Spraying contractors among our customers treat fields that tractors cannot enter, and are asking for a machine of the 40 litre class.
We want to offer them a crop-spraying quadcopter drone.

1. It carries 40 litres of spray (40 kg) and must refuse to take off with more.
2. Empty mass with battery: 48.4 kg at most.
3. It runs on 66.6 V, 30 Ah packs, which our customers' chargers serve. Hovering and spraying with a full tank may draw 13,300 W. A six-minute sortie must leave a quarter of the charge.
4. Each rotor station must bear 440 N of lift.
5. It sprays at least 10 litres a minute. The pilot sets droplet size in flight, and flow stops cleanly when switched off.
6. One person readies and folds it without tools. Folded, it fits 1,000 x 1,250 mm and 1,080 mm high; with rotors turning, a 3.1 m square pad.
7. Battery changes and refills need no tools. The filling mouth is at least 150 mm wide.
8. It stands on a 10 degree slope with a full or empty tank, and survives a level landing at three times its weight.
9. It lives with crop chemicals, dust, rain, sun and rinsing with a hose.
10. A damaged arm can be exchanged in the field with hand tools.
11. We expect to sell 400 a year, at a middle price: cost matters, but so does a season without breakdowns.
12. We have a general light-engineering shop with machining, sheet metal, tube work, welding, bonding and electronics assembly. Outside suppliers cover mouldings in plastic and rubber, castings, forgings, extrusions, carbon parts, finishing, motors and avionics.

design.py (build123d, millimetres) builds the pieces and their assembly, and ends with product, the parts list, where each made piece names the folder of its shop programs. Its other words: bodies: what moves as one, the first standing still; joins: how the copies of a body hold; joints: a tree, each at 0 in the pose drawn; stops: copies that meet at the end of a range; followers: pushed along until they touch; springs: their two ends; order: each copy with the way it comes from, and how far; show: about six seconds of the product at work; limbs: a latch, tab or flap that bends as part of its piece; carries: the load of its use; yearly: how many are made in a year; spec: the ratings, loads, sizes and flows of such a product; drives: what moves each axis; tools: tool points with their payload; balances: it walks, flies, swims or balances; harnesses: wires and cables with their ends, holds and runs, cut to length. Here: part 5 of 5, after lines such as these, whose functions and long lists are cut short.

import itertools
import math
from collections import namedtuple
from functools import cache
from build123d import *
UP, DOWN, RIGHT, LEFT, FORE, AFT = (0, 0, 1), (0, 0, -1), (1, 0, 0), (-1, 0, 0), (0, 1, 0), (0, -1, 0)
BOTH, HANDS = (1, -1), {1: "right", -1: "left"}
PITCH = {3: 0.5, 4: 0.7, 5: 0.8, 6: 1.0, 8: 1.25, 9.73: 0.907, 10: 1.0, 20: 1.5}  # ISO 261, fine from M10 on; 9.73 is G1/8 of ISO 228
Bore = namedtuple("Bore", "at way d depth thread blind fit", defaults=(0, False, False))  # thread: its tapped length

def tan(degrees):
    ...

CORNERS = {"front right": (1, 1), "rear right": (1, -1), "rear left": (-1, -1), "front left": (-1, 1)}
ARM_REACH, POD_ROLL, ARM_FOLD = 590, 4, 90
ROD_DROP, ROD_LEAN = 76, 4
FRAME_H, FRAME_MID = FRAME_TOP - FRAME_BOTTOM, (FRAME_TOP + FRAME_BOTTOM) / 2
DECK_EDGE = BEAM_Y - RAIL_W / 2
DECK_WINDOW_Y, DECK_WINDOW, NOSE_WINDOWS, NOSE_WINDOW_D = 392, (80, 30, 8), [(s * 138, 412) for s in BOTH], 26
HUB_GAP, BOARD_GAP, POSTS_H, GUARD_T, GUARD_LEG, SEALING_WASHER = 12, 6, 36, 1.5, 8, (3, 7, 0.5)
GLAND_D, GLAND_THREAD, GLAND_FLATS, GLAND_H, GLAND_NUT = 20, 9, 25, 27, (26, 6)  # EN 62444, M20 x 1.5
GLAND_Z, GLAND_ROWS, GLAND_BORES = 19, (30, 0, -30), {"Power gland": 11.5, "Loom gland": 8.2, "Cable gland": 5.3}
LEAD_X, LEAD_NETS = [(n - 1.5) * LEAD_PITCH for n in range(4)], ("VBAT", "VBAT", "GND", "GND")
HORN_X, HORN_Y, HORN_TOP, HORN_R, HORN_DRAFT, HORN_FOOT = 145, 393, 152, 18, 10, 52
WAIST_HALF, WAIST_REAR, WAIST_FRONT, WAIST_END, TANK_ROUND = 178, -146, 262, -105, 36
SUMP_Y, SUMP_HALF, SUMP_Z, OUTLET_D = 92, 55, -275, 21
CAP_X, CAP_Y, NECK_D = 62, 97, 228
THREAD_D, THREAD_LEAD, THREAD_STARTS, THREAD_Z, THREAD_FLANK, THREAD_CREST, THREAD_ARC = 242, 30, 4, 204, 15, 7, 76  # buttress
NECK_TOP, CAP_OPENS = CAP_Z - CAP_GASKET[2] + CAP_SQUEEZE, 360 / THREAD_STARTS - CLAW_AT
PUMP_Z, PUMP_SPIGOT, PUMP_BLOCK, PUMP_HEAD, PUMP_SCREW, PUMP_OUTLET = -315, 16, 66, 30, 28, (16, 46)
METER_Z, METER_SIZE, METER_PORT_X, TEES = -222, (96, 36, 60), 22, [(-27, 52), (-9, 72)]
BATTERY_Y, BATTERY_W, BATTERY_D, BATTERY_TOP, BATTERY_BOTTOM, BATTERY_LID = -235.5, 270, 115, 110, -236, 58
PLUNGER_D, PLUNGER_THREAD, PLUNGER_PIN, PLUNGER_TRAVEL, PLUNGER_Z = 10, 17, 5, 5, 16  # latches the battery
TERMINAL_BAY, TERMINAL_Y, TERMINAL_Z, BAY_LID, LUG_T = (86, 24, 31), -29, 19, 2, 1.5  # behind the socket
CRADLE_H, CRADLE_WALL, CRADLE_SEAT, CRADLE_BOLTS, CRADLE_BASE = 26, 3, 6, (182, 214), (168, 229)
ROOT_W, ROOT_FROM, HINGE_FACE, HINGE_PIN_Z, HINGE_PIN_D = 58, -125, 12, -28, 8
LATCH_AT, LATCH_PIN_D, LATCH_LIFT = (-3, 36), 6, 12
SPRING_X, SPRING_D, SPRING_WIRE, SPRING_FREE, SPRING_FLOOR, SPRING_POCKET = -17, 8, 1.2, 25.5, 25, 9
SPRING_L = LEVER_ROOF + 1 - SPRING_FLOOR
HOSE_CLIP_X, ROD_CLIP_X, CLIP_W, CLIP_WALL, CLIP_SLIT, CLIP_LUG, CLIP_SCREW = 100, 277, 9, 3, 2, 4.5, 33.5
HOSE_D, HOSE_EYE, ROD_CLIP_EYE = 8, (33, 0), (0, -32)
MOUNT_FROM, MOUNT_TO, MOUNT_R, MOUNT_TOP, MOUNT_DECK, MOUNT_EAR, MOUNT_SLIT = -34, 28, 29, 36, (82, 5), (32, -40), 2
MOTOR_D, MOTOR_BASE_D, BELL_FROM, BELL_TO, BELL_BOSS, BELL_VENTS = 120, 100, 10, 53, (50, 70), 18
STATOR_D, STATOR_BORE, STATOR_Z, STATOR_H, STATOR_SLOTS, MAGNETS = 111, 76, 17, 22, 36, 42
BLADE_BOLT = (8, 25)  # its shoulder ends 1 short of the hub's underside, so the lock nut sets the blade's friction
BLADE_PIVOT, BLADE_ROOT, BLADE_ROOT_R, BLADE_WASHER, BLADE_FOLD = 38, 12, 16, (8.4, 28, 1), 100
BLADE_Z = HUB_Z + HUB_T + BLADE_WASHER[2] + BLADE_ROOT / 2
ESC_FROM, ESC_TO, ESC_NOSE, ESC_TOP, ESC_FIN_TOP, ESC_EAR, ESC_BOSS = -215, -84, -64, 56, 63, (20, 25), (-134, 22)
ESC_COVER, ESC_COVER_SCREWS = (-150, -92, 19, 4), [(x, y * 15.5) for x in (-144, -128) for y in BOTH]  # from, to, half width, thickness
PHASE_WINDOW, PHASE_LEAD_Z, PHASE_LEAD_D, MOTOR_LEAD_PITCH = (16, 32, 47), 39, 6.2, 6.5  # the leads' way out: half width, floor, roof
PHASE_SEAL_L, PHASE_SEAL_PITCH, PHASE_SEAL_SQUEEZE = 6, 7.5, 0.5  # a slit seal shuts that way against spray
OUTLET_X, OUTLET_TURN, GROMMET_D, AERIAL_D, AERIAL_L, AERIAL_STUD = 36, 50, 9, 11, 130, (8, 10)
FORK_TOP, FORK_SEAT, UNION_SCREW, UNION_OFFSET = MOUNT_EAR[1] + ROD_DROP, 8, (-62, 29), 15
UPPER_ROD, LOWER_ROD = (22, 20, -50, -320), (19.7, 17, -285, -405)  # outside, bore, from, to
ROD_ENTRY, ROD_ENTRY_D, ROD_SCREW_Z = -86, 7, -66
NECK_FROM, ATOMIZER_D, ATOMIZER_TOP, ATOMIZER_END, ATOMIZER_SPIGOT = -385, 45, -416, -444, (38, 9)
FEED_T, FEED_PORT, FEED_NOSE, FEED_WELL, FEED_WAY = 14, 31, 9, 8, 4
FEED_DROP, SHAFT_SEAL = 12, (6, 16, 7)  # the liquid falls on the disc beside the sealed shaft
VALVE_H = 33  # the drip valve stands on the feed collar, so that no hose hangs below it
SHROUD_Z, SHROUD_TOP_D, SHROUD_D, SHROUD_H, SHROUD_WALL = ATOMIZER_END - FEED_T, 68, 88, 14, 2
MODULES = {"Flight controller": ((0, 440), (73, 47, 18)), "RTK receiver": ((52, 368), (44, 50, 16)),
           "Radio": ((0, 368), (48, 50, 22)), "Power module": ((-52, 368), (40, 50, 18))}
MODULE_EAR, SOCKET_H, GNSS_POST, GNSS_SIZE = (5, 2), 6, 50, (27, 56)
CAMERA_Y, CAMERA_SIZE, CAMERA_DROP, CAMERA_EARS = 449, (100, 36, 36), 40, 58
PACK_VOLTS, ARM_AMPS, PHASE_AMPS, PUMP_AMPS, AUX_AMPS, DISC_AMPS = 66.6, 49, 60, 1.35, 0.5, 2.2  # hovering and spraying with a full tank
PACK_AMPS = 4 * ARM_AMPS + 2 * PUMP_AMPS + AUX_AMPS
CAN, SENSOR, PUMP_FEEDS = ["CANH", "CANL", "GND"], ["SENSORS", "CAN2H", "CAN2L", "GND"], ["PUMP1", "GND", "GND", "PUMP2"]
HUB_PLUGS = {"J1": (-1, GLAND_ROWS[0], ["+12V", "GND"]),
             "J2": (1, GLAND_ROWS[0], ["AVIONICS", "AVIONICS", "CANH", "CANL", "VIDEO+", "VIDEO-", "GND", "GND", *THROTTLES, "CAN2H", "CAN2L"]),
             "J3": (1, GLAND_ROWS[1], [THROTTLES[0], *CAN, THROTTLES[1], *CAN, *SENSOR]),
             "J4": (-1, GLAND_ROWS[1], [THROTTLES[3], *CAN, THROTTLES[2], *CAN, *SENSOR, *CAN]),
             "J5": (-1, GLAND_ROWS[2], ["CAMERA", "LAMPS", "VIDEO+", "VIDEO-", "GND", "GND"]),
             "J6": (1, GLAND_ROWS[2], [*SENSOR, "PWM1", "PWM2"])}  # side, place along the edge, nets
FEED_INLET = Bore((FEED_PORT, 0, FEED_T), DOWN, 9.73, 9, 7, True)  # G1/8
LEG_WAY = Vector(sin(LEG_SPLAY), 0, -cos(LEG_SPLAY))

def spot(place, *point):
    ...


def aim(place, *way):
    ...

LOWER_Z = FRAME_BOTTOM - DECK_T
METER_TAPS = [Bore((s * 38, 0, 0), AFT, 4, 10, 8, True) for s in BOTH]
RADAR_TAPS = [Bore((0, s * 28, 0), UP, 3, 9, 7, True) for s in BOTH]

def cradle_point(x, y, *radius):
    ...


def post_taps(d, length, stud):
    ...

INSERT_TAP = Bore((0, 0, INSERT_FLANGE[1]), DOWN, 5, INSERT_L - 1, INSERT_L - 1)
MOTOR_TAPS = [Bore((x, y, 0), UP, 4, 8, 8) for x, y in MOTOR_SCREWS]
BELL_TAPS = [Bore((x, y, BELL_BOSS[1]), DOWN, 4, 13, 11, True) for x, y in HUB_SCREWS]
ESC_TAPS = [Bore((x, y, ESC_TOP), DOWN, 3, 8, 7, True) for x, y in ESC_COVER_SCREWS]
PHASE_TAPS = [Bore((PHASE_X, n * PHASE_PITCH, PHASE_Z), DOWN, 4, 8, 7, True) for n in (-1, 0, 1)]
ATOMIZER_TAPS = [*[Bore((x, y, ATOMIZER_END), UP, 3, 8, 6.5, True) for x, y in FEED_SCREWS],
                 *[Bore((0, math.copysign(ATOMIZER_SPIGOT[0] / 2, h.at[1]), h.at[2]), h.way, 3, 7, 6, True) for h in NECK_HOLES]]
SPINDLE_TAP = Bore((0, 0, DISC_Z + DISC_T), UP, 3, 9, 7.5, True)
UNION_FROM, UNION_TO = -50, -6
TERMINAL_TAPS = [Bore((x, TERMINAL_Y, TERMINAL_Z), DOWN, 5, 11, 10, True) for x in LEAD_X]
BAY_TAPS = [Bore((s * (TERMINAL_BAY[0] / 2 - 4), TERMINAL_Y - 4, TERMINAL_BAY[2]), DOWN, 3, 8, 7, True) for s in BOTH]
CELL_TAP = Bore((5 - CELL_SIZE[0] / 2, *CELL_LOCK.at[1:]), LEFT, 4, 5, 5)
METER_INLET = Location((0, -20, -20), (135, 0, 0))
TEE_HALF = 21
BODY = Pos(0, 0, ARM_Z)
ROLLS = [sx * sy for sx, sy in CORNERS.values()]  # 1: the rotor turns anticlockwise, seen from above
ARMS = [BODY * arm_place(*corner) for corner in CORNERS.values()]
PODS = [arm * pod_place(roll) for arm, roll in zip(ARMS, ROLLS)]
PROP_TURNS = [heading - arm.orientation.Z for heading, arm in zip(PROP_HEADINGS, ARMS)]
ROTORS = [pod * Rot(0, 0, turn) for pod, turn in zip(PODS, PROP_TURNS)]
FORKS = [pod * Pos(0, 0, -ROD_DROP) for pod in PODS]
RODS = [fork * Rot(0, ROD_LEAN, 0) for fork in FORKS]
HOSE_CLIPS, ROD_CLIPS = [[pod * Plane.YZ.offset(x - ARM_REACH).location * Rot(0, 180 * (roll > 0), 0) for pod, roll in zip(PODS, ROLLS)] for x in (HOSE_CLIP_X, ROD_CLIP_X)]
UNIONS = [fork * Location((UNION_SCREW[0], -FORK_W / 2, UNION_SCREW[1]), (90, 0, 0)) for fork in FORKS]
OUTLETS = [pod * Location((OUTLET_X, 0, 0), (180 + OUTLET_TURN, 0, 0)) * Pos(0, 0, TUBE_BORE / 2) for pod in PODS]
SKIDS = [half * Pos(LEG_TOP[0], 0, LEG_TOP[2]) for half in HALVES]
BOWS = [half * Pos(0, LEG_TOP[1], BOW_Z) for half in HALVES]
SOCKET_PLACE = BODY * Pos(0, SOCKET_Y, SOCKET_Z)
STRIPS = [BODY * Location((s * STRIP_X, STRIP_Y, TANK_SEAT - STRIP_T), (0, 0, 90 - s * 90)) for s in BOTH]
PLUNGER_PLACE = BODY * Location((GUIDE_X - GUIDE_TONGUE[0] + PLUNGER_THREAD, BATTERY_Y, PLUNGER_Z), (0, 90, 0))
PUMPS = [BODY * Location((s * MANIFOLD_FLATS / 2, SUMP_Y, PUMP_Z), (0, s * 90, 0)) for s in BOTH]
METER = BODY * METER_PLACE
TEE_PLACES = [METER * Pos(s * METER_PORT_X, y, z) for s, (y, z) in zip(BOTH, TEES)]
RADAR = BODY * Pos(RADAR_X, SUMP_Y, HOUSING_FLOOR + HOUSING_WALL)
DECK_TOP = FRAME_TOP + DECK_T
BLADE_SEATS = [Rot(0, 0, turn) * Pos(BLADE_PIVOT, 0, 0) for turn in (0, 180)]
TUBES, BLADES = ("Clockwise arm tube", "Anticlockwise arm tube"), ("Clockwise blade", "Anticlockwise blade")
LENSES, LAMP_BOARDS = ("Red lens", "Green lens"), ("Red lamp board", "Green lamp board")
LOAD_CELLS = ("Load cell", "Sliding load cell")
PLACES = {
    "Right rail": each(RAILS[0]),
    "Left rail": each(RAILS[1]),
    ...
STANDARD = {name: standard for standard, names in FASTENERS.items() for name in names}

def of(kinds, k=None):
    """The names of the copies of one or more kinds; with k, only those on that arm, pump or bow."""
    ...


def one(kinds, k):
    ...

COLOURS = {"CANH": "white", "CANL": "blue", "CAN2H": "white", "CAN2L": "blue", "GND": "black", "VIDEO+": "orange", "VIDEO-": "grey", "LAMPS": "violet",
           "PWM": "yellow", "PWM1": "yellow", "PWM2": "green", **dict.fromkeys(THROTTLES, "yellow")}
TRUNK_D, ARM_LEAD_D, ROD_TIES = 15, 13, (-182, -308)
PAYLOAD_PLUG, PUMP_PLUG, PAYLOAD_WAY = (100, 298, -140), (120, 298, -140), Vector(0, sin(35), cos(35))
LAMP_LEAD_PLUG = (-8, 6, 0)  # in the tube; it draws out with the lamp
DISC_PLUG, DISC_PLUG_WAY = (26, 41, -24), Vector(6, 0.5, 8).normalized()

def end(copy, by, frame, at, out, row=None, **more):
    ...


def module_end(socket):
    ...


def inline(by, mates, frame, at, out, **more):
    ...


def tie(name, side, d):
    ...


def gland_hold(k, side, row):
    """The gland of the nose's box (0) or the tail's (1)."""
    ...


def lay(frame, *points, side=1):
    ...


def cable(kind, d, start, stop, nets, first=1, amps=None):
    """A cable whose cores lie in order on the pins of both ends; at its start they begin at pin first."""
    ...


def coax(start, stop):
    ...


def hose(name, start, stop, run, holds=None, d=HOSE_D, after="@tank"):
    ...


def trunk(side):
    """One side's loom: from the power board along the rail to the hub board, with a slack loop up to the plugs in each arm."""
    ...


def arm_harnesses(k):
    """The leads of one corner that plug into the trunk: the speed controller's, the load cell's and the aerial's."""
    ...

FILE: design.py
def pod_harnesses(k):
    """Phases, lamp and atomizer leads, and the two hoses of one arm."""
    (corner, (side, way)), pod, rod, esc = list(CORNERS.items())[k], PODS[k], RODS[k], one("Speed controller", k)
    name, boss, nets = corner.capitalize(), ESC_BOSS[0] + ESC_BOSS[1] / 2, ["VBAT", "GND", "PWM", "GND"]
    seal, tee, ties = one("Phase seal", k), int(way > 0), ["hose front"] if way > 0 else ["hose middle", "hose rear"]
    via = lambda *points: lay(BODY, *points, side=side)
    clips = {key: {"by": one(kind, k), "at": spot(frames[k], *eye, 0), "along": aim(pod, *RIGHT)}
             for key, kind, frames, eye in (("root clip", "Hose clip", HOSE_CLIPS, HOSE_EYE), ("rod clip", "Rod clip", ROD_CLIPS, ROD_CLIP_EYE))}
    to_arm = ([312 + side * METER_PORT_X, *via((135, 260, -150), (205, 224, -120)), "hose front", 305, *via((246, 268, 28), (300, 372, 10))] if way > 0 else
              [528 - side * METER_PORT_X, *via((140, 238, -166), (200, 130, -125), (228, 10, -45)), "hose middle", 116, "hose rear", 290, *via((258, -310, -4))])
    return [
        *[{"name": f"{name} phase {phase}", "after": seal, "runs": [["controller", 36, "seal", 14.5, "motor"]],
           "ends": {"controller": end(esc, "ring M4", pod, tap.at, RIGHT, UP, mm2=10),  # JIS C 2805 8-4
                    "motor": end(one("Motor base", k), "lead", pod, (-MOTOR_BASE_D / 2 - 2.5, n * MOTOR_LEAD_PITCH, PHASE_LEAD_Z), LEFT)},
           "holds": {"seal": {"by": seal, "at": spot(pod, ESC_NOSE - PHASE_SEAL_L / 2, n * PHASE_SEAL_PITCH, PHASE_LEAD_Z), "along": aim(pod, *RIGHT)}},
           "wires": [[phase, "controller.1", "motor.1", "AWG8 silicone black", PHASE_AMPS]]} for n, (phase, tap) in enumerate(zip("UVW", PHASE_TAPS), -1)],
        {"name": f"{name} lamp feed", "after": esc, "runs": [{"via": ["controller", 210, *lay(pod, (-90, 14, -6), (-50, -10, -6)), "plug"], "cover": "twisted"}],
         "ends": {"controller": end(esc, "lead", pod, (boss, 0, 0), RIGHT),
                  "plug": inline("JST SM 2", f"{name} lamp lead.plug", pod, LAMP_LEAD_PLUG, LEFT, body=f"{corner} arm", after=f"@lamp {k + 1}")},
         "wires": [wire(net, f"controller.{n}", f"plug.{n}", "AWG24 silicone", 0.06) for n, net in enumerate(("+12V", "GND"), 1)]},
        {"name": f"{name} lamp lead", "after": f"@lamp {k + 1}", "runs": [{"via": ["plug", 62, "board"], "cover": "twisted"}],
         "ends": {"plug": inline("JST SM 2", f"{name} lamp feed.plug", pod, LAMP_LEAD_PLUG, RIGHT, body=f"{corner} arm"),
                  "board": {"board": one(LAMP_BOARDS, k), "ref": "J1", "out": aim(pod, *LEFT)}},
         "wires": [wire(net, f"plug.{n}", f"board.{n}", "AWG24 silicone", 0.06) for n, net in enumerate(("+12V", "GND"), 1)]},
        {"name": f"{name} pod lead", "after": one("Tube grommet", k),
         "ends": {"controller": end(esc, "lead", pod, (boss, 0, 12), RIGHT),
                  "plug": inline("push-pull 4", f"{name} atomizer lead.plug", rod, DISC_PLUG, DISC_PLUG_WAY, body=f"{corner} rod", fitted_in_place=True, after=f"@rod {k + 1}")},
         "holds": {"grommet": {"by": one("Tube grommet", k), "at": spot(OUTLETS[k], 0, 0, 1), "along": aim(OUTLETS[k], *UP)}},
         "runs": [["controller", 190, *lay(pod, (5, -8, 10)), "grommet", 200, *lay(pod, (85, 50, -50)), "plug"]],
         "cables": [cable("4x0.25 robot cable", 4.8, "controller", "plug", nets)]},
        {"name": f"{name} atomizer lead", "after": one("Atomizer motor", k),
         "ends": {"motor": end(one("Atomizer motor", k), "lead", rod, (0, 0, ATOMIZER_TOP + ATOMIZER_SPIGOT[1]), UP),
                  "plug": inline("push-pull 4", f"{name} pod lead.plug", rod, DISC_PLUG, -DISC_PLUG_WAY, body=f"{corner} rod", fitted_in_place=True)},
         "runs": [["motor", 386, *lay(rod, (0, -5, ROD_ENTRY - 40), (0, 11, ROD_ENTRY + 11 * tan(30)), (0, 24, ROD_ENTRY + 24 * tan(30))), "plug"]],
         "cables": [cable("4x0.25 robot cable", 4.8, "motor", "plug", nets)]},
        hose(f"{name} arm hose", end(one("Hose tee", tee), "fitting", TEE_PLACES[tee], (side * TEE_HALF, 0, 0), (side, 0, 0)),
             end(one("Hose union", k), "fitting", UNIONS[k], (UNION_FROM, 0, UNION_OFFSET), LEFT),
             [*to_arm, "root clip", 190, *lay(pod, (-400, -ROLLS[k] * 24, -24)), "rod clip", 207], {**{key: tie(key, side, HOSE_D) for key in ties}, **clips}),
        hose(f"{name} rod hose", end(one("Hose union", k), "fitting", UNIONS[k], (UNION_TO, 0, UNION_OFFSET), RIGHT),
             end(one("Drip valve", k), "fitting", rod, (FEED_PORT, 0, ATOMIZER_END + VALVE_H), UP), [320, *lay(rod, (25, -34, 18), (58, -20, -45)), "tie 1", 127, "tie 2", 106],
             {f"tie {n}": {"tie": one("Upper rod tube", k), "at": spot(rod, (UPPER_ROD[0] + HOSE_D) / 2, 0, z), "along": aim(rod, *DOWN)} for n, z in enumerate(ROD_TIES, 1)}),
    ]


def wire(net, start, stop, size="AWG28 PTFE", amps=0.02):
    return [net, start, stop, f"{size} {COLOURS.get(net, 'green' if '>' in net else 'red')}", amps]


def hub_end(ref):
    return {"board": "Hub board-1", "ref": ref, "fitted_in_place": True}


def hub_gland(ref):
    return {"gland": gland_hold(0, *HUB_PLUGS[ref][:2])}


HARNESSES = [
    *[{"name": f"Battery lead {n}", "after": "@socket", "runs": [["socket", 132, "board"]],  # soldered to the board on the bench
       "ends": {"socket": end("Battery socket-1", "ring M5", SOCKET_PLACE, (x, TERMINAL_Y, TERMINAL_Z), AFT, UP, fitted_in_place=True, mm2=25),  # DIN 46234 5-25
                "board": {"board": "Power board-1", "ref": f"J{n}", "out": UP}},
       "wires": [wire(net, "socket.1", "board.1", "25 mm2 silicone", PACK_AMPS / 2)]} for n, (x, net) in enumerate(zip(LEAD_X, LEAD_NETS), 1)],
    *[trunk(side) for side in BOTH],
    {"name": "12 V feed", "after": "Power module-1", "ends": {"module": module_end("module out"), "hub": hub_end("J1")}, "holds": hub_gland("J1"),
     "runs": [["hub", 48, "gland", 255, *lay(BODY, (*NOSE_WINDOWS[1], -42), (-104, 376, 32), (-80, 384, 88)), "module"]],
     "cables": [cable("2x0.34 cable", 4.8, "module", "hub", HUB_PLUGS["J1"][2])]},
    {"name": "Avionics loom", "after": "Power module-1",
     "ends": {"hub": hub_end("J2"), **{name: module_end(name) for name in ("controller", "motors", "radio", "rtk")}},
     "holds": {"fork": {"at": spot(BODY, 78, 398, 84), "along": (-2, 1, 0)}, **hub_gland("J2")},
     "runs": [{"via": ["hub", 49, "gland", 205, *lay(BODY, (*NOSE_WINDOWS[0], -42), (106, 376, 32)), "fork"], "cover": "sleeve"},
              *[{"via": ["fork", length, name], "cover": "twisted"} for name, length in (("controller", 108), ("motors", 85), ("radio", 100), ("rtk", 50))]],
     "wires": [wire("AVIONICS", "hub.1", "controller.1", amps=0.5), wire("GND", "hub.7", "controller.8", amps=0.5),
               wire("AVIONICS", "hub.2", "radio.1", amps=0.35), wire("GND", "hub.8", "radio.6", amps=0.35),
               wire("AVIONICS", "controller.9", "rtk.1", amps=0.17), wire("GND", "controller.10", "rtk.4", amps=0.17),
               wire("CANH", "hub.3", "controller.2"), wire("CANL", "hub.4", "controller.3"), wire("VIDEO+", "hub.5", "radio.4"), wire("VIDEO-", "hub.6", "radio.5"),
               *[wire(net, f"hub.{8 + n}", f"motors.{n}") for n, net in enumerate(HUB_PLUGS["J2"][2][8:], 1)],
               wire("TX1>RX", "controller.4", "radio.2"), wire("RX1>TX", "controller.5", "radio.3"), wire("TX2>RX", "controller.6", "rtk.2"), wire("RX2>TX", "controller.7", "rtk.3")]},
    *[{"name": f"{hand.title()} GNSS lead", "after": antenna,
       "ends": {"antenna": end(antenna, "lead", BODY, (side * (HORN_X - 9), HORN_Y, DECK_TOP + GNSS_POST), DOWN), "receiver": module_end(f"gnss {hand}")},
       "runs": [["antenna", 145 if side > 0 else 260, *lay(BODY, (122, 365, 55), (95, 340, 85), side=side), "receiver"]], "cables": [coax("antenna", "receiver")]}
      for (side, hand), antenna in zip(HANDS.items(), of("GNSS antenna"))],
    {"name": "Camera lead", "after": "Camera-1", "holds": hub_gland("J5"), "runs": [["hub", 48, "gland", 205, *lay(BODY, (-138, 362, -92), (-112, 428, -98)), "camera"]],
     "ends": {"hub": hub_end("J5"), "camera": end("Camera-1", "lead", BODY, (-CAMERA_SIZE[0] / 2, CAMERA_Y, LOWER_Z - CAMERA_DROP), LEFT)},
     "cables": [cable("6x0.14 screened twisted cable", 4.8, "hub", "camera", HUB_PLUGS["J5"][2])]},
    {"name": "Payload lead", "after": "Camera-1", "holds": hub_gland("J6"), "runs": [["hub", 48, "gland", 205, *lay(BODY, (150, 366, -84), (124, 390, -92)), "plug"]],
     "ends": {"hub": hub_end("J6"), "plug": inline("M12 8", "Tank loom.plug", BODY, PAYLOAD_PLUG, PAYLOAD_WAY)},
     "cables": [cable("6x0.14 screened twisted cable", 4.8, "hub", "plug", HUB_PLUGS["J6"][2])]},
    {"name": "Tank loom", "after": "@pump housing",
     "ends": {"plug": inline("M12 8", "Payload lead.plug", BODY, PAYLOAD_PLUG, -PAYLOAD_WAY), "power": inline("M12 4", "Right trunk.aux", BODY, PUMP_PLUG, -PAYLOAD_WAY),
              "meter": end("Flow meter-1", "lead", METER, (METER_SIZE[0] / 2, -18, -8), RIGHT), "radar": end("Terrain radar-1", "lead", RADAR, (0, 35, 9), FORE),
              **{f"pump {k + 1}": end(one("Pump", k), "M12 4", PUMPS[k], (0, 24, 50), FORE, keyed="labels") for k in range(2)}},
     "holds": {"fork": {"at": spot(BODY, 92, 244, -250), "along": (0, -1, -1)}},
     "runs": [{"via": run, "cover": "sleeve"} for run in (["plug", 90, "fork"], ["power", 95, "fork"], ["fork", 57, "meter"], ["fork", 190, *lay(BODY, (66, 180, -350)), "radar"],
                                                         ["fork", 120, "pump 1"], ["fork", 215, *lay(BODY, (0, 205, -290)), "pump 2"])],
     "cables": [cable("4x0.14 screened twisted cable", 3.4, "plug", "meter", SENSOR), cable("4x0.14 screened twisted cable", 3.4, "meter", "radar", SENSOR, 5)],
     "wires": [lead for n, plus, minus in ((1, 1, 2), (2, 4, 3)) for lead in (
         wire(f"PUMP{n}", f"power.{plus}", f"pump {n}.1", "AWG22 silicone", PUMP_AMPS), wire("GND", f"power.{minus}", f"pump {n}.2", "AWG22 silicone", PUMP_AMPS),
         wire(f"PWM{n}", f"plug.{4 + n}", f"pump {n}.3", "AWG26 PTFE"))]},
    *[hose(f"Pump hose {k + 1}", end(one("Pump", k), "fitting", PUMPS[k], (0, PUMP_OUTLET[1], PUMP_OUTLET[0]), FORE),
           end("Flow meter-1", "fitting", METER * METER_INLET, (side * METER_PORT_X, 0, 30), UP), [124], d=12, after="Pump screw-4") for k, side in enumerate(BOTH)],
    *[harness for k in range(4) for harness in arm_harnesses(k) + pod_harnesses(k)],
]


# ======== The product
def made(name, material, finish, **more):
    return {name: {"folder": name.lower().replace(" ", "_"), "material": material, "finish": finish, **more}}


def bought(name, what, material, finish, grams, threads=(), **more):
    return {name: {"bought": what, "material": material, "finish": finish, "grams": grams, **({"threads": list(threads)} if threads else {}), **more}}


def tapped(holes):
    return [{"male": False, "d": h.d, "pitch": PITCH[h.d], "from": h.at, "to": Vector(h.at) + Vector(h.way) * h.thread} for h in holes]


def stud(d, start, end):
    return [{"male": True, "d": d, "pitch": PITCH[d], "from": (0, 0, start), "to": (0, 0, end)}]


def standoff(name, length, thread):
    return bought(name, f"male-female hexagon standoff M3 x {length} + {thread}, brass", "brass", "brass", round(0.22 * length, 1), tapped(post_taps(3, length, thread)) + stud(3, 0, -thread))


def gland(name, seal):
    return bought(name, f"cable gland M20x1.5, nylon, IP68, {seal}", "PA6", GREY, 11, stud(GLAND_D, 0, -GLAND_THREAD))


ALLOY, PROFILE, SHEET, STAINLESS = "aluminium 6061-T6", "aluminium 6063-T6", "aluminium 5052-H32", "stainless steel 304"
ANODISED, BLACK, YELLOW, CARBON, GREY = "#26282a anodised", "#1d1e20 plastic", "#f5d800 plastic", "#2b2d30 plastic", "#c5c7c4 plastic"
MOTOR = "brushless outrunner motor 11122, 60 KV, 18S, 2.3 kW rated, 6.5 kW peak, IP68"
ATOMIZER = "brushless atomizer motor with driver, 36-80 V 150 W, IP67"
PUMP = "brushless pump motor with flanged impeller head and driver, 36-80 V 90 W, 8 L/min, IP67"
DOWEL_PIN = "grooved pin ISO 8740 6 x 12, stainless"
PLUNGER = "index plunger M10x1, pin 5, travel 5, no rest position"
SOCKET = "floating anti-spark power socket, 100 V 250 A, 500 A peak, with M5 terminals and three CAN pins"
PACK = "smart lithium battery 18S 66.6 V 30 Ah with BMS protection, CAN, fuse, thermistor and power switch"

PIECES = {
    **made("Right rail", PROFILE, ANODISED), **made("Left rail", PROFILE, ANODISED), **made("End beam", PROFILE, ANODISED),
    **made("Divider", PROFILE, ANODISED), **made("Battery guide", PROFILE, ANODISED),
    **made("Lower deck", SHEET, ANODISED), **made("Nose deck", SHEET, ANODISED), **made("Tail deck", SHEET, ANODISED), **made("Board guard", SHEET, ANODISED),
    **made("Leg bracket", ALLOY, ANODISED), **made("Skid", ALLOY, ANODISED), **made("Cross bow", ALLOY, ANODISED), **made("Bow plug", ALLOY, ANODISED),
    **made("Arm cradle", "PA6-GF30", BLACK), **made("Hose clip", "PA6-GF30", BLACK), **made("Rod clip", "PA6-GF30", BLACK),
    **made("Hub board", "FR4", "green"), **made("Power board", "FR4", "green"), **made("Red lamp board", "FR4", "white"), **made("Green lamp board", "FR4", "white"),
    **made("Nose cover", "ASA", YELLOW), **made("Tail cover", "ASA", YELLOW), **made("Pump housing", "ASA", BLACK),
    **made("Tank", "HDPE", "#efede8 plastic"), **made("Cap", "PP", BLACK), **made("Cap liner", "PP", BLACK), **made("Seat strip", SHEET, ANODISED),
    **made("Outlet manifold", "acetal (POM)", BLACK), **made("Board box", "PC-ABS V0", BLACK), **made("Seat pin", "stainless steel 303", "stainless steel"),
    **made("Arm root", ALLOY, ANODISED), **made("Hinge sleeve", ALLOY, ANODISED), **made("Latch lever", ALLOY, ANODISED),
    **made("Hinge pin", "stainless steel 303", "stainless steel"), **made("Latch pin", "stainless steel 303", "stainless steel"),
    **made("Latch spring", STAINLESS, "stainless steel"),
    **made("Motor mount", ALLOY, ANODISED), **made("Controller saddle", PROFILE, ANODISED),
    **made("Propeller hub", ALLOY, ANODISED), **made("Hub plate", ALLOY, ANODISED),
    **made("Lamp housing", "PC", BLACK), **made("Red lens", "PC", "#ff2848 clear plastic", folder="lens"), **made("Green lens", "PC", "#10d860 clear plastic", folder="lens"),
    **made("Rod fork", ALLOY, ANODISED), **made("Rod knuckle", "PA6", BLACK), **made("Atomizer neck", ALLOY, ANODISED), **made("Feed collar", ALLOY, ANODISED),
    **made("Shroud", "acetal (POM)", BLACK), **made("Spray disc", "acetal (POM)", BLACK),
    **bought("Motor base", MOTOR, ALLOY, ANODISED, 290, tapped(MOTOR_TAPS)), **bought("Motor stator", MOTOR, "copper", "copper", 760),
    **bought("Motor bearing outer ring", MOTOR, "stainless steel 420", "steel", 20), **bought("Motor bearing inner ring", MOTOR, "stainless steel 420", "steel", 10),
    **bought("Motor shaft", MOTOR, "stainless steel 420", "steel", 100), **bought("Motor magnets", MOTOR, "neodymium", "nickel", 125),
    **bought("Motor bell", MOTOR, ALLOY, ANODISED, 260, tapped(BELL_TAPS)),
    **bought("Speed controller", "potted sensorless FOC speed controller, 18S 80 V, 60 A, 150 A peak, PWM and CAN, with M4 phase terminals and fused outputs for a 12 V lamp and an atomizer",
             ALLOY, ANODISED, 395, tapped(ESC_TAPS + PHASE_TAPS)),
    **bought("Controller cover", "terminal cover, sold with the speed controller", "PA6-GF30 V0", BLACK, 11),
    **bought("Phase seal", "slit cable seal 32 x 15, 3 x 6.2, sold with the speed controller", "silicone", "black rubber", 3),
    **bought("Terminal gasket", "closed-cell EPDM foam gasket 38 x 32 x 1.5, sold with the speed controller", "foam", "black foam", 0.1),
    **bought("Clockwise blade", "folding propeller blade 48 x 17.5 inch CW, carbon-filled nylon", "PA6", "#4a4d52 plastic", 225),
    **bought("Anticlockwise blade", "folding propeller blade 48 x 17.5 inch CCW, carbon-filled nylon", "PA6", "#4a4d52 plastic", 225),
    **bought("Blade washer", "nylon thrust washer 8.4 x 28 x 1", "PA6", "white plastic", 0.6),
    **bought("Pivot washer", "nylon thrust washer 6.4 x 26 x 1.6", "PA6", BLACK, 0.9),
    **bought("Rail spacer", "round spacer 8 x 5.3 x 27.5, aluminium", ALLOY, "aluminium", 2.1),
    **bought("Leg spacer", "round spacer 8 x 5.3 x 30, aluminium", ALLOY, "aluminium", 2.3),
    **bought("Clockwise arm tube", "carbon fibre tube 50 x 46 x 630, ends ground to 0.05 over a glass ply, drilled, CW", "carbon fibre", CARBON, 290),
    **bought("Anticlockwise arm tube", "carbon fibre tube 50 x 46 x 630, ends ground to 0.05 over a glass ply, drilled, CCW", "carbon fibre", CARBON, 290),
    **bought("Upper rod tube", "carbon fibre tube 22 x 20 x 270, drilled", "carbon fibre", CARBON, 25),
    **bought("Lower rod tube", "telescoping carbon fibre tube 19.7 x 17 x 120, ground", "carbon fibre", CARBON, 18),
    **bought("Atomizer motor", ATOMIZER, ALLOY, ANODISED, 130, tapped(ATOMIZER_TAPS)), **bought("Atomizer spindle", ATOMIZER, STAINLESS, "steel", 70, tapped([SPINDLE_TAP])),
    **bought("Drip valve", "push-in check valve G1/8, 8 mm tube, straight, flow from tube to thread, opens at 0.2 bar, FKM seal", "brass", "nickel", 24, stud(FEED_INLET.d, 0, -6)),
    **bought("Shaft seal", "radial shaft seal DIN 3760 A 6 x 16 x 7, FKM, stainless spring", "rubber FKM", "black rubber", 2),
    **bought("Hose union", "push-in straight union, 8 mm tube, with mounting ear", "acetal (POM)", BLACK, 11),
    **bought("Hose tee", "push-in tee 8 x 10 x 8", "acetal (POM)", "white plastic", 10),
    **bought("Pump", PUMP, "PP", BLACK, 260), **bought("Pump impeller", PUMP, "PP", "white plastic", 100),
    **bought("Filter plug", "suction filter bowl M20x1.5 with 50-mesh sleeve", "PP", BLACK, 20, stud(20, 0, 15)),
    **bought("Filter gasket", "flat gasket 20.5 x 30 x 2 FKM", "rubber FKM", "black rubber", 1.4),
    **bought("Flow meter", "two-channel ultrasonic flow meter, 12 V 1 W, CAN, IP67", "PP", BLACK, 190, tapped(METER_TAPS)),
    **bought("Strainer", "bulkhead tank strainer M20x1.5", "PP", "blue plastic", 15, stud(20, 0, -20)),
    **bought("Outlet gasket", "flat gasket 20.5 x 44 x 3 FKM", "rubber FKM", "black rubber", 6.5),
    **bought("Cap gasket", "closed-cell FKM foam gasket 204 x 214 x 5", "foam", "black foam", 4),
    **bought("Cap vent", "snap-in duckbill vent valve, hole 9, panel 3, FKM", "rubber FKM", "black rubber", 1.3),
    **bought("Tank insert", "blind flanged knurled heat-set insert M5, hole 10, stainless", STAINLESS, "stainless steel", 7, tapped([INSERT_TAP])),
    **bought("Plunger body", PLUNGER, "zinc steel", "zinc steel", 10, stud(PLUNGER_D, -1, -PLUNGER_THREAD)), **bought("Plunger pin", PLUNGER, "steel", "black", 10),
    **bought("Blade bolt", "shoulder screw 8 x 25, M6, ISO 7379, 12.9, zinc flake", "alloy steel 12.9", "zinc steel", 17, stud(6, -BLADE_BOLT[1] - 2.6, -BLADE_BOLT[1] - 11)),
    **bought("Pivot spring", "disc spring DIN 2093 A, 12.5 x 6.2 x 0.7, three nested, 2000 N, stainless", "stainless spring steel 301", "stainless steel", 1.5),
    **bought("Battery", PACK, "PC-ABS V0", "#b3b7bc plastic", 14620), **bought("Battery handle", PACK, "PA6", BLACK, 80),
    **bought("Battery socket", SOCKET, "PA6-GF30 V0", BLACK, 215, tapped(TERMINAL_TAPS + BAY_TAPS)),
    **bought("Socket contact", SOCKET, "copper", "gold", 13), **bought("Signal pin", SOCKET, "copper", "gold", 0.15),
    **bought("Socket lid", "terminal cover, sold with the power socket", "PA6-GF30 V0", BLACK, 5.5),
    **bought("Socket grommet", "rubber grommet, hole 13, bore 8, panel 5", "rubber EPDM", "black rubber", 1),
    **bought("Socket spacer", "round spacer 8 x 5.3 x 8, aluminium", ALLOY, "aluminium", 0.6),
    **bought("Socket washer", "large washer ISO 7093 M5, stainless", STAINLESS, "stainless steel", 1.5),
    **bought("Bracket washer", "large washer ISO 7093 M5, stainless", STAINLESS, "stainless steel", 1.5),
    **bought("Load cell", "weighing module 50 kg with fixed seat and lift-off lock, 12 V 0.2 W, CAN, IP67", ALLOY, ANODISED, 95, tapped([CELL_TAP])),
    **bought("Sliding load cell", "weighing module 50 kg with sliding seat and lift-off lock, 12 V 0.2 W, CAN, IP67", ALLOY, ANODISED, 90, tapped([CELL_TAP])),
    **bought("Flight controller", "flight controller with IMU, compass and barometer, 12 V 4 W, on damping tape", ALLOY, "dark grey paint", 90),
    **bought("RTK receiver", "dual-antenna RTK receiver, 12 V 2 W", ALLOY, ANODISED, 50),
    **bought("Radio", "control and video radio 2.4 GHz, 12 V 4 W", ALLOY, ANODISED, 70),
    **bought("Power module", "DC-DC power module, 36-100 V to 12 V 36 W, fused", ALLOY, ANODISED, 60),
    **bought("GNSS antenna", "helical GNSS antenna with M4 stud", "ABS", BLACK, 20, stud(4, 0, -6)),
    **bought("Radio aerial", "rod aerial 2.4 GHz with M8 bulkhead stud and lead", "ABS", BLACK, 15, stud(AERIAL_STUD[0], 0, -AERIAL_STUD[1])),
    **bought("Camera", "FPV camera with two lamps, 12 V 8 W, IP67", "ABS", BLACK, 110),
    **bought("Terrain radar", "terrain radar 24 GHz, 12 V 2 W, CAN, IP67", "ABS", BLACK, 80, tapped(RADAR_TAPS)),
    **bought("Deck post", "hexagon standoff M5 x 70, aluminium", ALLOY, "aluminium", 9, tapped(post_taps(5, FRAME_H, 0))),
    **standoff("Hub post", HUB_GAP, 8), **standoff("Board post", BOARD_GAP, 8),  # set in thread sealant
    **standoff("Hub guard post", POSTS_H - HUB_GAP, 6), **standoff("Guard post", POSTS_H - BOARD_GAP, 6),
    **gland("Power gland", "seal 2 x 6.5"), **gland("Loom gland", "slit seal 4 x 3.4"), **gland("Cable gland", "slit seal 4 to 6"),
    **bought("Gland nut", "gland lock nut M20x1.5, nylon", "PA6", GREY, 2, tapped([Bore((0, 0, 0), UP, GLAND_D, GLAND_NUT[1], GLAND_NUT[1])])),
    **bought("Lead grommet", "sealing grommet IP67, hole 14, cable 9, panel 2.5", "rubber EPDM", "black rubber", 0.8),
    **bought("Blind grommet", "blind grommet IP67, hole 14, panel 2.5", "rubber EPDM", "black rubber", 1.2),
    **bought("Box gasket", "self-adhesive closed-cell EPDM foam tape 5 x 3", "foam", "black foam", 1.5),
    **bought("Sealing washer", "nylon sealing washer 3 x 7 x 0.5", "PA6", "white plastic", 0.02),
    **bought("Slot trim", "U-section edge trim for panel 2.5, 107 long", "rubber EPDM", "black rubber", 2),
    **bought("Root trim", "U-section edge trim for panel 4, 107 long", "rubber EPDM", "black rubber", 2.4),
    **bought("Window trim", "U-section edge trim for panel 2.5, 205 long", "rubber EPDM", "black rubber", 3.5),
    **bought("Arm bung", "slit cable bung, hole 38, cable 13", "rubber EPDM", "black rubber", 19),
    **bought("Antenna post", "male-female hexagon standoff M4 x 50 + 6, aluminium", ALLOY, "aluminium", 5.5, tapped(post_taps(4, GNSS_POST, 6)) + stud(4, 0, -6)),
    **bought("Deck grommet", "rubber grommet, hole 26, bore 20, panel 2.5", "rubber EPDM", "black rubber", 2),
    **bought("Tube grommet", "rubber grommet, hole 9, bore 5, panel 2", "rubber EPDM", "black rubber", 0.5),
    **bought("Tie mount", "screw-on cable tie saddle 15 x 10, M3", "PA6", BLACK, 0.8),
    **bought("Hinge bush", "wrapped composite bush 8 x 10 x 12", "bronze", "bronze", 2.5),
    **bought("Pin washer", "large washer ISO 7093 M4, stainless", STAINLESS, "stainless steel", 0.8),
    **bought("Foot wrap", "slit foam sleeve 50 x 32, 105 long", "foam", "white foam", 5),
    **bought("Skid wrap", "slit foam sleeve 50 x 32, 150 long", "foam", "white foam", 6),
    **bought("Latch pin washer", "large washer ISO 7093 M3, stainless", STAINLESS, "stainless steel", 0.3),
    **bought("Pivot seat washer", "large washer ISO 7093 M6, stainless", STAINLESS, "stainless steel", 2.8),
    **bought("Cradle spacer", "round spacer 7 x 4.3 x 18, aluminium", ALLOY, "aluminium", 1.2),
    **bought("Catch pin", "grooved pin ISO 8740 6 x 55, stainless", STAINLESS, "stainless steel", 12),
    "Seat stud": {"bought": "STUD M5x10", "material": STAINLESS},
    **bought("Lower dowel", DOWEL_PIN, STAINLESS, "stainless steel", 2.6), **bought("Upper dowel", DOWEL_PIN, STAINLESS, "stainless steel", 2.6),  # in holes that are reamed together
    "Pump seal": {"bought": "ORING 13x2", "material": "rubber FKM"},
    "Blade nut washer": {"bought": "ISO7089 M6", "material": STAINLESS},
    "Small clinch nut": {"bought": "CLINCH M3", "material": STAINLESS}, "Large clinch nut": {"bought": "CLINCH M4", "material": STAINLESS},
    **{name: {"bought": standard, "material": STAINLESS, "finish": "stainless steel"} for name, standard in STANDARD.items()},
}


def dowelled(place):
    """The rail or arm root that a dowel stands in."""
    x, y, _ = place.position
    if abs(y) < DECK_EDGE:
        return "Right rail-1" if x > 0 else "Left rail-1"
    return one("Arm root", list(CORNERS.values()).index((math.copysign(1, x), math.copysign(1, y))))


STATOR_SIDE = ("Motor base", "Motor stator", "Motor bearing outer ring")
ROTOR_SIDE = ("Motor bell", "Motor magnets", "Motor shaft", "Motor bearing inner ring")
DECK_NUTS, NUT_DECKS = ("Small clinch nut", "Large clinch nut"), ("Lower deck-1", "Lower deck-2", "Nose deck-1")
bodies = {"frame": ["Right rail-1"], "cap": ["Cap-1", "Cap liner-1", "Cap gasket-1", "Cap vent-1"], "battery": ["Battery-1", "Battery handle-1"], "battery latch": ["Plunger pin-1"]}
joints = [{"name": "cap", "type": "screw", "on": "frame", "moves": "cap", "at": spot(BODY, CAP_X, CAP_Y, THREAD_Z), "axis": UP, "pitch": THREAD_LEAD,
           "range": [0, CAP_OPENS], "comes_out": True},
          {"name": "battery latch", "type": "slide", "on": "frame", "moves": "battery latch", "at": PLUNGER_PLACE.position, "axis": RIGHT, "range": [0, PLUNGER_TRAVEL],
           "holds_by": ["Plunger pin-1", "Plunger body-1"]},  # the unit's own spring keeps its pin out
          {"name": "battery", "type": "slide", "on": "frame", "moves": "battery", "at": spot(BODY, 0, BATTERY_Y, 0), "axis": UP, "range": [0, 350], "comes_out": True,
           "after": {"battery latch": PLUNGER_TRAVEL}, "holds_by": ["Plunger pin-1", "Battery-1"]}]
stops = [{"joint": "battery", "at": 0, "between": ["Battery-1", "Battery guide-1"]}]
joins = [*[[of("Seat strip")[n // 2], cell, "rests"] for n, cell in enumerate(of(LOAD_CELLS))], *[[insert, "Tank-1", "press"] for insert in of("Tank insert")],
         *[[pin, one("Seat strip", k), "press"] for k in range(2) for pin in of("Seat stud", k)],
         *[[pin, dowelled(place), "press"] for kind in ("Lower dowel", "Upper dowel") for pin, (_, place) in zip(of(kind), PLACES[kind])],
         *[[grommet, one("Board box", k), "snap"] for k in range(2) for grommet in of(("Blind grommet", "Lead grommet"), k)],
         *[[grommet, "Battery socket-1", "snap"] for grommet in of("Socket grommet")],
         *[[gasket, guard, "glue"] for gasket, guard in zip(of("Box gasket"), of("Board guard"))],
         *[[nut, deck, "press"] for k, deck in enumerate(NUT_DECKS) for nut in of(DECK_NUTS, k)],
         *[[tee, "Flow meter-1", "press"] for tee in of("Hose tee")],  # the tee's collet and O-ring grip the meter's stem, and can be released
         *[[plug, f"Cross bow-{k + 1}", "glue"] for k in range(2) for plug in of("Bow plug", k)],
         *[[wrap, f"Skid-{k + 1}", "glue"] for k in range(2) for wrap in of(("Foot wrap", "Skid wrap"), k)],
         ["Flight controller-1", "Nose deck-1", "glue"], ["Cap liner-1", "Cap-1", "weld"], ["Cap gasket-1", "Cap-1", "press"], ["Cap vent-1", "Cap-1", "snap"]]
drives, springs, limbs, followers = [], [], [], []


def hinge(name, on, frame, at, axis, **more):
    joints.append({"name": name, "type": "hinge", "on": on, "moves": name, "at": spot(frame, *at), "axis": aim(frame, *axis), **more})


def snap_jaw(name, kind, n, tube, corners, width, turn, opens):
    """A jaw of the nth copy that the tube bends aside. Its corners in the piece's plan begin at its root."""
    (xs, ys), copy, place = zip(*corners), of(kind)[n], PLACES[kind][n][1]
    limbs.append({"name": name, "of": copy, "box": [[min(xs), min(ys), -width], [max(xs), max(ys), width]],
                  "at": spot(place, *corners[0], 0), "axis": aim(place, 0, 0, turn), "range": [0, opens]})
    followers.append({"joint": name, "between": [name, tube], "toward": -1})

for k, corner in enumerate(CORNERS):
    arm, latch, rotor, rod, disc = [f"{corner} {link}" for link in ("arm", "latch", "rotor", "rod", "disc")]
    tube, blades = one(TUBES, k), [f"{corner} blade {n}" for n in (1, 2)]
    bodies[arm] = of((*TUBES, *STATOR_SIDE, *LENSES, *LAMP_BOARDS, "Hinge sleeve", "Hinge bush", "Tube key screw", "Keel screw", "Hose clip", "Rod clip", "Clip screw",
                      "Motor mount", "Mount clamp screw", "Motor screw", "Speed controller", "Controller saddle", "Saddle screw", "Lamp housing", "Lamp screw",
                      "Lamp board screw", "Tube grommet", "Radio aerial", "Rod fork", "Fork screw", "Hose union", "Union screw", "Pivot bolt", "Pivot nut", "Pivot washer",
                      "Pivot seat washer", "Pivot spring", "Clip nut", "Aerial nut", "Arm bung", "Phase seal", "Phase screw", "Terminal gasket", "Controller cover", "Controller cover screw"), k)
    bodies[latch] = of(("Latch lever", "Catch pin"), k)
    bodies[rotor] = of((*ROTOR_SIDE, "Propeller hub", "Hub plate", "Hub screw", "Blade washer", "Blade bolt", "Blade nut washer", "Blade nut"), k)
    bodies[rod] = of(("Rod knuckle", "Upper rod tube", "Lower rod tube", "Rod key screw", "Atomizer neck", "Neck screw", "Atomizer motor", "Feed collar", "Feed plug",
                      "Shaft seal", "Drip valve", "Shroud", "Shroud screw"), k)
    bodies[disc] = of(("Atomizer spindle", "Spray disc", "Disc screw"), k)
    stowed = {latch: LATCH_LIFT, rod: 90 - ROD_LEAN, rotor: ROLLS[k] * (90 - PROP_TURNS[k]), blades[0]: 90, blades[1]: -90}
    hinge(arm, "frame", ARMS[k], (0, 0, HINGE_PIN_Z), FORE, range=[0, ARM_FOLD], after=stowed, holds_by=[one("Catch pin", k), one("Hinge sleeve", k)])
    hinge(latch, "frame", ARMS[k], (LATCH_AT[0], 0, LATCH_AT[1]), AFT, range=[0, LATCH_LIFT])
    hinge(rotor, arm, PODS[k], (0, 0, MOUNT_TOP + STATOR_Z), (0, 0, ROLLS[k]))
    hinge(rod, arm, FORKS[k], (0, 0, 0), FORE, range=[0, 90 - ROD_LEAN], holds_by=[one("Pivot washer", k), one("Rod knuckle", k)])
    hinge(disc, rod, RODS[k], (0, 0, ATOMIZER_END), DOWN)
    for name, blade, washer, seat in zip(blades, of(BLADES, k), of("Blade washer", k), BLADE_SEATS):
        bodies[name] = [blade]
        hinge(name, rotor, ROTORS[k] * seat, (0, 0, BLADE_Z), UP, range=[-BLADE_FOLD, BLADE_FOLD], holds_by=[washer, blade])
    stops += [{"joint": arm, "at": 0, "between": [one("Hinge sleeve", k), one("Arm root", k)]},
              {"joint": arm, "at": ARM_FOLD, "between": [tube, of("Arm cradle")[-k]]},
              {"joint": latch, "at": 0, "between": [one("Catch pin", k), one("Hinge sleeve", k)]},
              {"joint": latch, "at": LATCH_LIFT, "between": [one("Latch lever", k), one("Arm root", k)]},
              {"joint": rod, "at": 0, "between": [one("Rod knuckle", k), one("Rod fork", k)]},
              {"joint": rod, "at": 90 - ROD_LEAN, "between": [one("Upper rod tube", k), one("Rod clip", k)]}]
    for n, s in enumerate(BOTH, 1):
        snap_jaw(f"{corner} cradle finger {n}", "Arm cradle", -k, tube, [cradle_point(x, s * y) for x, y in ((9, 34), (8, 38), (51, 27), (41, 20))], CRADLE_H, s, 6)
        snap_jaw(f"{corner} clip jaw {n}", "Rod clip", k, one("Upper rod tube", k), [(s * x, y - ROD_DROP) for x, y in ((12.5, 9), (10, 9), (15, -17))], CLIP_W, s, 3.5)
    springs.append({"copy": one("Latch spring", k), "from": ["frame", spot(ARMS[k], SPRING_X, 0, SPRING_FLOOR)], "to": [latch, spot(ARMS[k], SPRING_X, 0, SPRING_FLOOR + SPRING_L)]})
    drives += [{"joint": rotor, "by": [one("Motor stator", k), one("Motor magnets", k)], "rated": 10, "peak": 20, "speed": 3100 * 6},
               {"joint": disc, "by": [one("Atomizer motor", k), one("Atomizer spindle", k)], "rated": 0.09, "peak": 0.18, "speed": 12000 * 6}]
    joins += [[tube, one("Hinge sleeve", k), "glue"], [one("Catch pin", k), one("Latch lever", k), "press"],
              *[[bush, one("Hinge sleeve", k), "press"] for bush in of("Hinge bush", k)],  # sold 0.04 oversize, drawn as fitted
              *[[clamp, tube, "clamp"] for clamp in of(("Hose clip", "Rod clip", "Motor mount", "Controller saddle"), k)],
              [one("Arm bung", k), one("Hinge sleeve", k), "press"], [one("Shaft seal", k), one("Feed collar", k), "press"],
              [one("Phase seal", k), one("Speed controller", k), "press"],
              [one("Tube grommet", k), tube, "snap"], [one(LENSES, k), one("Lamp housing", k), "glue"], [one("Upper rod tube", k), one("Rod knuckle", k), "glue"],
              [one("Lower rod tube", k), one("Upper rod tube", k), "glue"], [one("Atomizer neck", k), one("Lower rod tube", k), "glue"]]

for k, pump in enumerate(("rear pump", "front pump")):
    bodies[pump] = of("Pump impeller", k)
    hinge(pump, "frame", PUMPS[k], (0, 0, PUMP_BLOCK / 2), UP)
    drives.append({"joint": pump, "by": [one("Pump", k), one("Pump impeller", k)], "rated": 0.08, "peak": 0.12, "speed": 9000 * 6})


# ---- Order of assembly
def put(names, way=UP, travel=60, frame=BODY, **more):
    return {"put": [names] if isinstance(names, str) else names, "from": aim(frame, *way), "travel": travel, **more}


def drive_in(kinds, k=None, travel=50):
    """Steps that bring screws, nuts and pins in along their own axes; those that stand alike go in together."""
    batches = {}
    for copy in of(kinds, k):
        kind, _, number = copy.rpartition("-")
        batches.setdefault((kind, tuple(round(v, 5) for v in aim(PLACES[kind][int(number) - 1][1], *UP))), []).append(copy)
    return [put(copies, way, travel) for (kind, way), copies in batches.items()]


def aside(name, steps, way, travel, frame=BODY):
    return [{"group": name, "steps": steps}, put("@" + name, way, travel, frame)]


def arm_steps(k):
    arm, pod = ARMS[k], PODS[k]
    lamp = [{"put": of("Lamp housing", k)}, *drive_in((*LAMP_BOARDS, "Lamp board screw", *LENSES), k)]
    steps = [{"put": of("Hinge sleeve", k)}, *[put(bush, (0, s, 0), 40, arm) for bush, s in zip(of("Hinge bush", k), BOTH)],
             put(of(TUBES, k), RIGHT, 90, arm), put(of("Hose clip", k), RIGHT, 570, arm), put(of("Rod clip", k), RIGHT, 390, arm),
             put(of("Motor mount", k), RIGHT, 110, arm), *drive_in(("Tube key screw", "Keel screw", "Clip screw", "Clip nut", "Mount clamp screw"), k),
             put(of(STATOR_SIDE + ROTOR_SIDE, k), UP, 40, pod), *drive_in("Motor screw", k),
             put(of("Speed controller", k), UP, 60, pod), put(of("Controller saddle", k), DOWN, 60, pod),
             *[put(nut, RIGHT, 40, pod) for nut in of("Aerial nut", k)], *drive_in(("Radio aerial", "Saddle screw", "Tube grommet"), k),
             {"put": of("Phase seal", k), "path": [aim(pod, ESC_COVER[1] - 4 - ESC_NOSE, 0, 0), aim(pod, 0, 0, 40)]},
             *drive_in(("Phase screw", "Terminal gasket", "Controller cover", "Controller cover screw"), k), put(of("Arm bung", k), LEFT, 50, arm),
             *aside(f"lamp {k + 1}", lamp, RIGHT, 30, pod), *drive_in("Lamp screw", k),
             put(of("Rod fork", k), DOWN, 40, pod), *drive_in(("Fork screw", "Hose union", "Union screw"), k)]
    latch = [{"put": of("Latch lever", k)}, *drive_in("Catch pin", k)]
    return [*aside(f"arm {k + 1}", steps, RIGHT, 60, arm), *drive_in("Hinge pin", k, 70), *drive_in("Latch spring", k),
            *aside(f"latch {k + 1}", latch, UP, 40), *drive_in(("Latch pin", "Pin washer", "Pin screw", "Latch pin washer", "Latch pin screw"), k)]


def rod_steps(k):
    below = ("Upper rod tube", "Lower rod tube", "Atomizer neck", ("Atomizer motor", "Atomizer spindle"))
    collar = [{"put": of("Feed collar", k)}, *drive_in(("Shaft seal", "Feed plug", "Drip valve"), k)]
    steps = [{"put": of("Rod knuckle", k)}, *[put(of(kind, k), DOWN, 60, RODS[k]) for kind in below], *drive_in(("Rod key screw", "Neck screw"), k),
             *aside(f"collar {k + 1}", collar, DOWN, 60, RODS[k]), put(of("Shroud", k), DOWN, 40, RODS[k]), *drive_in("Shroud screw", k),
             put(of("Spray disc", k), DOWN, 30, RODS[k]), *drive_in("Disc screw", k)]
    return [*aside(f"rod {k + 1}", steps, DOWN, 50, FORKS[k]), put(of("Pivot washer", k), RIGHT, 90, FORKS[k]), *drive_in(("Pivot seat washer", "Pivot bolt", "Pivot spring", "Pivot nut"), k)]


def propeller_steps(k):
    washers = of("Blade washer", k)
    stack = [washers[:2], of(BLADES, k), washers[2:], of("Hub plate", k)]
    steps = [{"put": of("Propeller hub", k)}, *[put(layer, UP, 40, PODS[k]) for layer in stack], *drive_in(("Blade bolt", "Blade nut washer", "Blade nut"), k)]
    return [*aside(f"propeller {k + 1}", steps, UP, 40, PODS[k]), *drive_in("Hub screw", k)]


def skid_steps(k):
    steps = [{"put": of("Skid", k)}, {"put": of(("Foot wrap", "Skid wrap"), k), "along": one("Skid", k)}]
    return aside(f"skid {k + 1}", steps, LEG_WAY, 60, SKIDS[k])


def bow_steps(k):
    steps = [{"put": of("Cross bow", k)}, *[put(plug, (s, 0, 0), 40, BOWS[k]) for plug, s in zip(of("Bow plug", k), BOTH)],
             put(of("Arm cradle", k), FORE, 20, BOWS[k]), put(of("Cradle nut", k), UP, 30), *drive_in(("Cradle spacer", "Cradle bolt"), k)]
    return aside(f"bow {k + 1}", steps, DOWN, 80)


def deck_steps(k):
    return aside(f"deck {k + 1}", [{"put": [NUT_DECKS[k]]}, *drive_in(DECK_NUTS, k, 15)], DOWN if k < 2 else UP, 90)


def strip_steps(k):
    return [*aside(f"strip {k + 1}", [{"put": of("Seat strip", k)}, put(of("Seat stud", k), UP, 20), put(of("Seat pin", k), DOWN, 30)], RIGHT, 50, STRIPS[k]), *drive_in("Strip screw", k)]


def pump_steps(k):
    return [*aside(f"pump {k + 1}", [{"put": of(("Pump", "Pump impeller"), k)}, put(of("Pump seal", k), DOWN, 15, PUMPS[k])], UP, 40, PUMPS[k]), *drive_in("Pump screw", k, 90)]


def root_steps(k):
    return aside(f"root {k + 1}", [{"put": of("Arm root", k)}, put(of("Root trim", k), DOWN, 30)], UP, 90)


def box_steps(k):
    return aside(f"box {k + 1}", [{"put": of("Board box", k)}, *drive_in((*GLAND_BORES, "Gland nut", "Blind grommet", "Lead grommet"), k, 20)], DOWN, 60)


def guard_steps(k):
    return aside(f"guard {k + 1}", [{"put": of("Board guard", k)}, put(of("Box gasket", k), UP, 20)], DOWN, 40)


plunger_steps = [{"put": ["Plunger body-1", "Plunger pin-1"]}, put("Plunger nut-1", LEFT, 30)]
housing_steps = [{"put": ["Pump housing-1"]}, put("Terrain radar-1", UP, 220), put("Flow meter-1", UP, 120, METER), *drive_in(("Radar screw", "Meter screw", "Hose tee"))]
tank_steps = [{"put": ["Tank-1"]}, *drive_in("Tank insert"), put("Strainer-1", UP, 540), put("Outlet gasket-1", DOWN), put("Outlet manifold-1", DOWN),
              *[step for k in range(2) for step in strip_steps(k) + pump_steps(k)],
              *aside("pump housing", housing_steps, DOWN, 260), *drive_in("Housing screw"),
              *aside("filter", [{"put": ["Filter plug-1"]}, put("Filter gasket-1")], DOWN, 100)]
socket_steps = [{"put": of(("Battery socket", "Socket contact", "Signal pin"))}, *drive_in(("Socket grommet", "Socket spacer"))]
order = [
    {"put": ["Divider-1"]}, put("Right rail-1", RIGHT), put("Left rail-1", LEFT), *drive_in(("Rail spacer", "Divider screw")),
    *deck_steps(0), *deck_steps(1), put(of("End beam"), UP, 90), *drive_in("Lower deck screw"),
    *aside("guide", [{"put": ["Battery guide-1"]}, *aside("plunger", plunger_steps, RIGHT, 30)], UP, 90), put("Battery guide-2", UP, 90),
    *drive_in(("Guide rear screw", "Guide front screw")),
    put(of("Slot trim"), DOWN), *[step for k in range(4) for step in root_steps(k)], put(of("Deck post"), UP, 90), *drive_in("Lower root screw"), put(of("Deck grommet", 0), DOWN),
    *deck_steps(2), put("Tail deck-1"), *drive_in(("Upper deck screw", "Upper root screw", "Lower dowel", "Upper dowel", "Window trim")), put(of("Deck grommet", 1)),
    put(of("Leg bracket")[:2], RIGHT), put(of("Leg bracket")[2:], LEFT), *drive_in("Bracket bolt", travel=60), *drive_in(("Bracket washer", "Bracket nut"), travel=15),
    *skid_steps(0), *skid_steps(1), *drive_in(("Skid bolt", "Skid nut")),
    *bow_steps(0), *bow_steps(1), *drive_in(("Leg spacer", "Bow screw")),
    *box_steps(0), *box_steps(1), *drive_in(("Hub post", "Board post", "Hub board", "Power board", "Hub guard post", "Guard post")),
    *aside("socket", socket_steps, UP, 60), *drive_in(("Socket washer", "Socket screw", "Terminal screw", "Socket lid", "Socket lid screw")),
    *drive_in((*LOAD_CELLS, "Load cell screw", *MODULES)),
    put("Camera-1", DOWN), *drive_in(("Module screw", "Antenna post", "GNSS antenna", "Tie mount", "Tie mount screw")),
    *[step for k in range(4) for step in arm_steps(k) + rod_steps(k)],
    *aside("tank", tank_steps, UP, 480), *drive_in("Tank lock screw"),
    *guard_steps(0), *guard_steps(1), *drive_in(("Sealing washer", "Guard screw")), put(["Nose cover-1", "Tail cover-1"], UP, 240), *drive_in("Cover screw", travel=15),
    *[step for k in range(4) for step in propeller_steps(k)],
    {"group": "cap", "steps": [{"put": ["Cap-1"]}, put("Cap liner-1", DOWN), put("Cap gasket-1", DOWN), put("Cap vent-1", UP, 30)]},
    {"put": ["@cap"], "path": [(0, 0, THREAD_LEAD * CAP_OPENS / 360), (0, 0, 50)], "lead": THREAD_LEAD, "at": spot(BODY, CAP_X, CAP_Y, THREAD_Z)},
    put(["Battery-1", "Battery handle-1"], UP, 420, aside={"Plunger pin-1": (PLUNGER_TRAVEL, 0, 0)}),
]


def turning(turns):
    """Rotors, discs and pumps after so many turns of the rotors."""
    return {drive["joint"]: 360 * turns * (1 if "rotor" in drive["joint"] else 2) for drive in drives}


STOW = {name: value for joint in joints if joint["name"].endswith(" arm") for name, value in joint["after"].items()}
FOLD = {f"{corner} arm": ARM_FOLD for corner in CORNERS}

product = {
    "name": "Crop-spraying quadcopter, 40 L",
    "yearly": 400,
    "pieces": PIECES, "bodies": bodies, "joins": joins, "joints": joints, "stops": stops, "springs": springs, "drives": drives, "limbs": limbs, "followers": followers,
    "tools": [{"on": "Tank-1", "at": spot(BODY, 0, (WAIST_REAR + WAIST_FRONT) / 2, -40), "payload_kg": 40}],
    "balances": True,
    "harnesses": HARNESSES,
    "order": order,
    "carries": [{"on": ["Tank-1"], "newtons": 400}],
    "show": [{"light": True, "seconds": 0.3}, {"move": turning(4), "seconds": 3, "steady": True},
             {"move": {name: value + turning(4).get(name, 0) for name, value in STOW.items()}, "seconds": 1.5}, {"move": FOLD, "seconds": 1.5}],
    "spec": {"grams": 48400, "volts": PACK_VOLTS, "watts": round(PACK_VOLTS * PACK_AMPS, -2), "loads": [{"on": "Motor mount-1", "newtons": 440, "way": UP}],
             "flows": [{"of": "water", "bar": 0.1, "in": spot(BODY, 0, SUMP_Y, SUMP_Z), "out": spot(PUMPS[0], 0, PUMP_OUTLET[1] - 3, PUMP_OUTLET[0])},
                       {"of": "water", "bar": 0.5, "in": spot(RODS[0], FEED_PORT, 0, ATOMIZER_END + VALVE_H - 3), "out": spot(RODS[0], FEED_DROP, 0, SHROUD_Z + 1), "bore": 3}]},
}
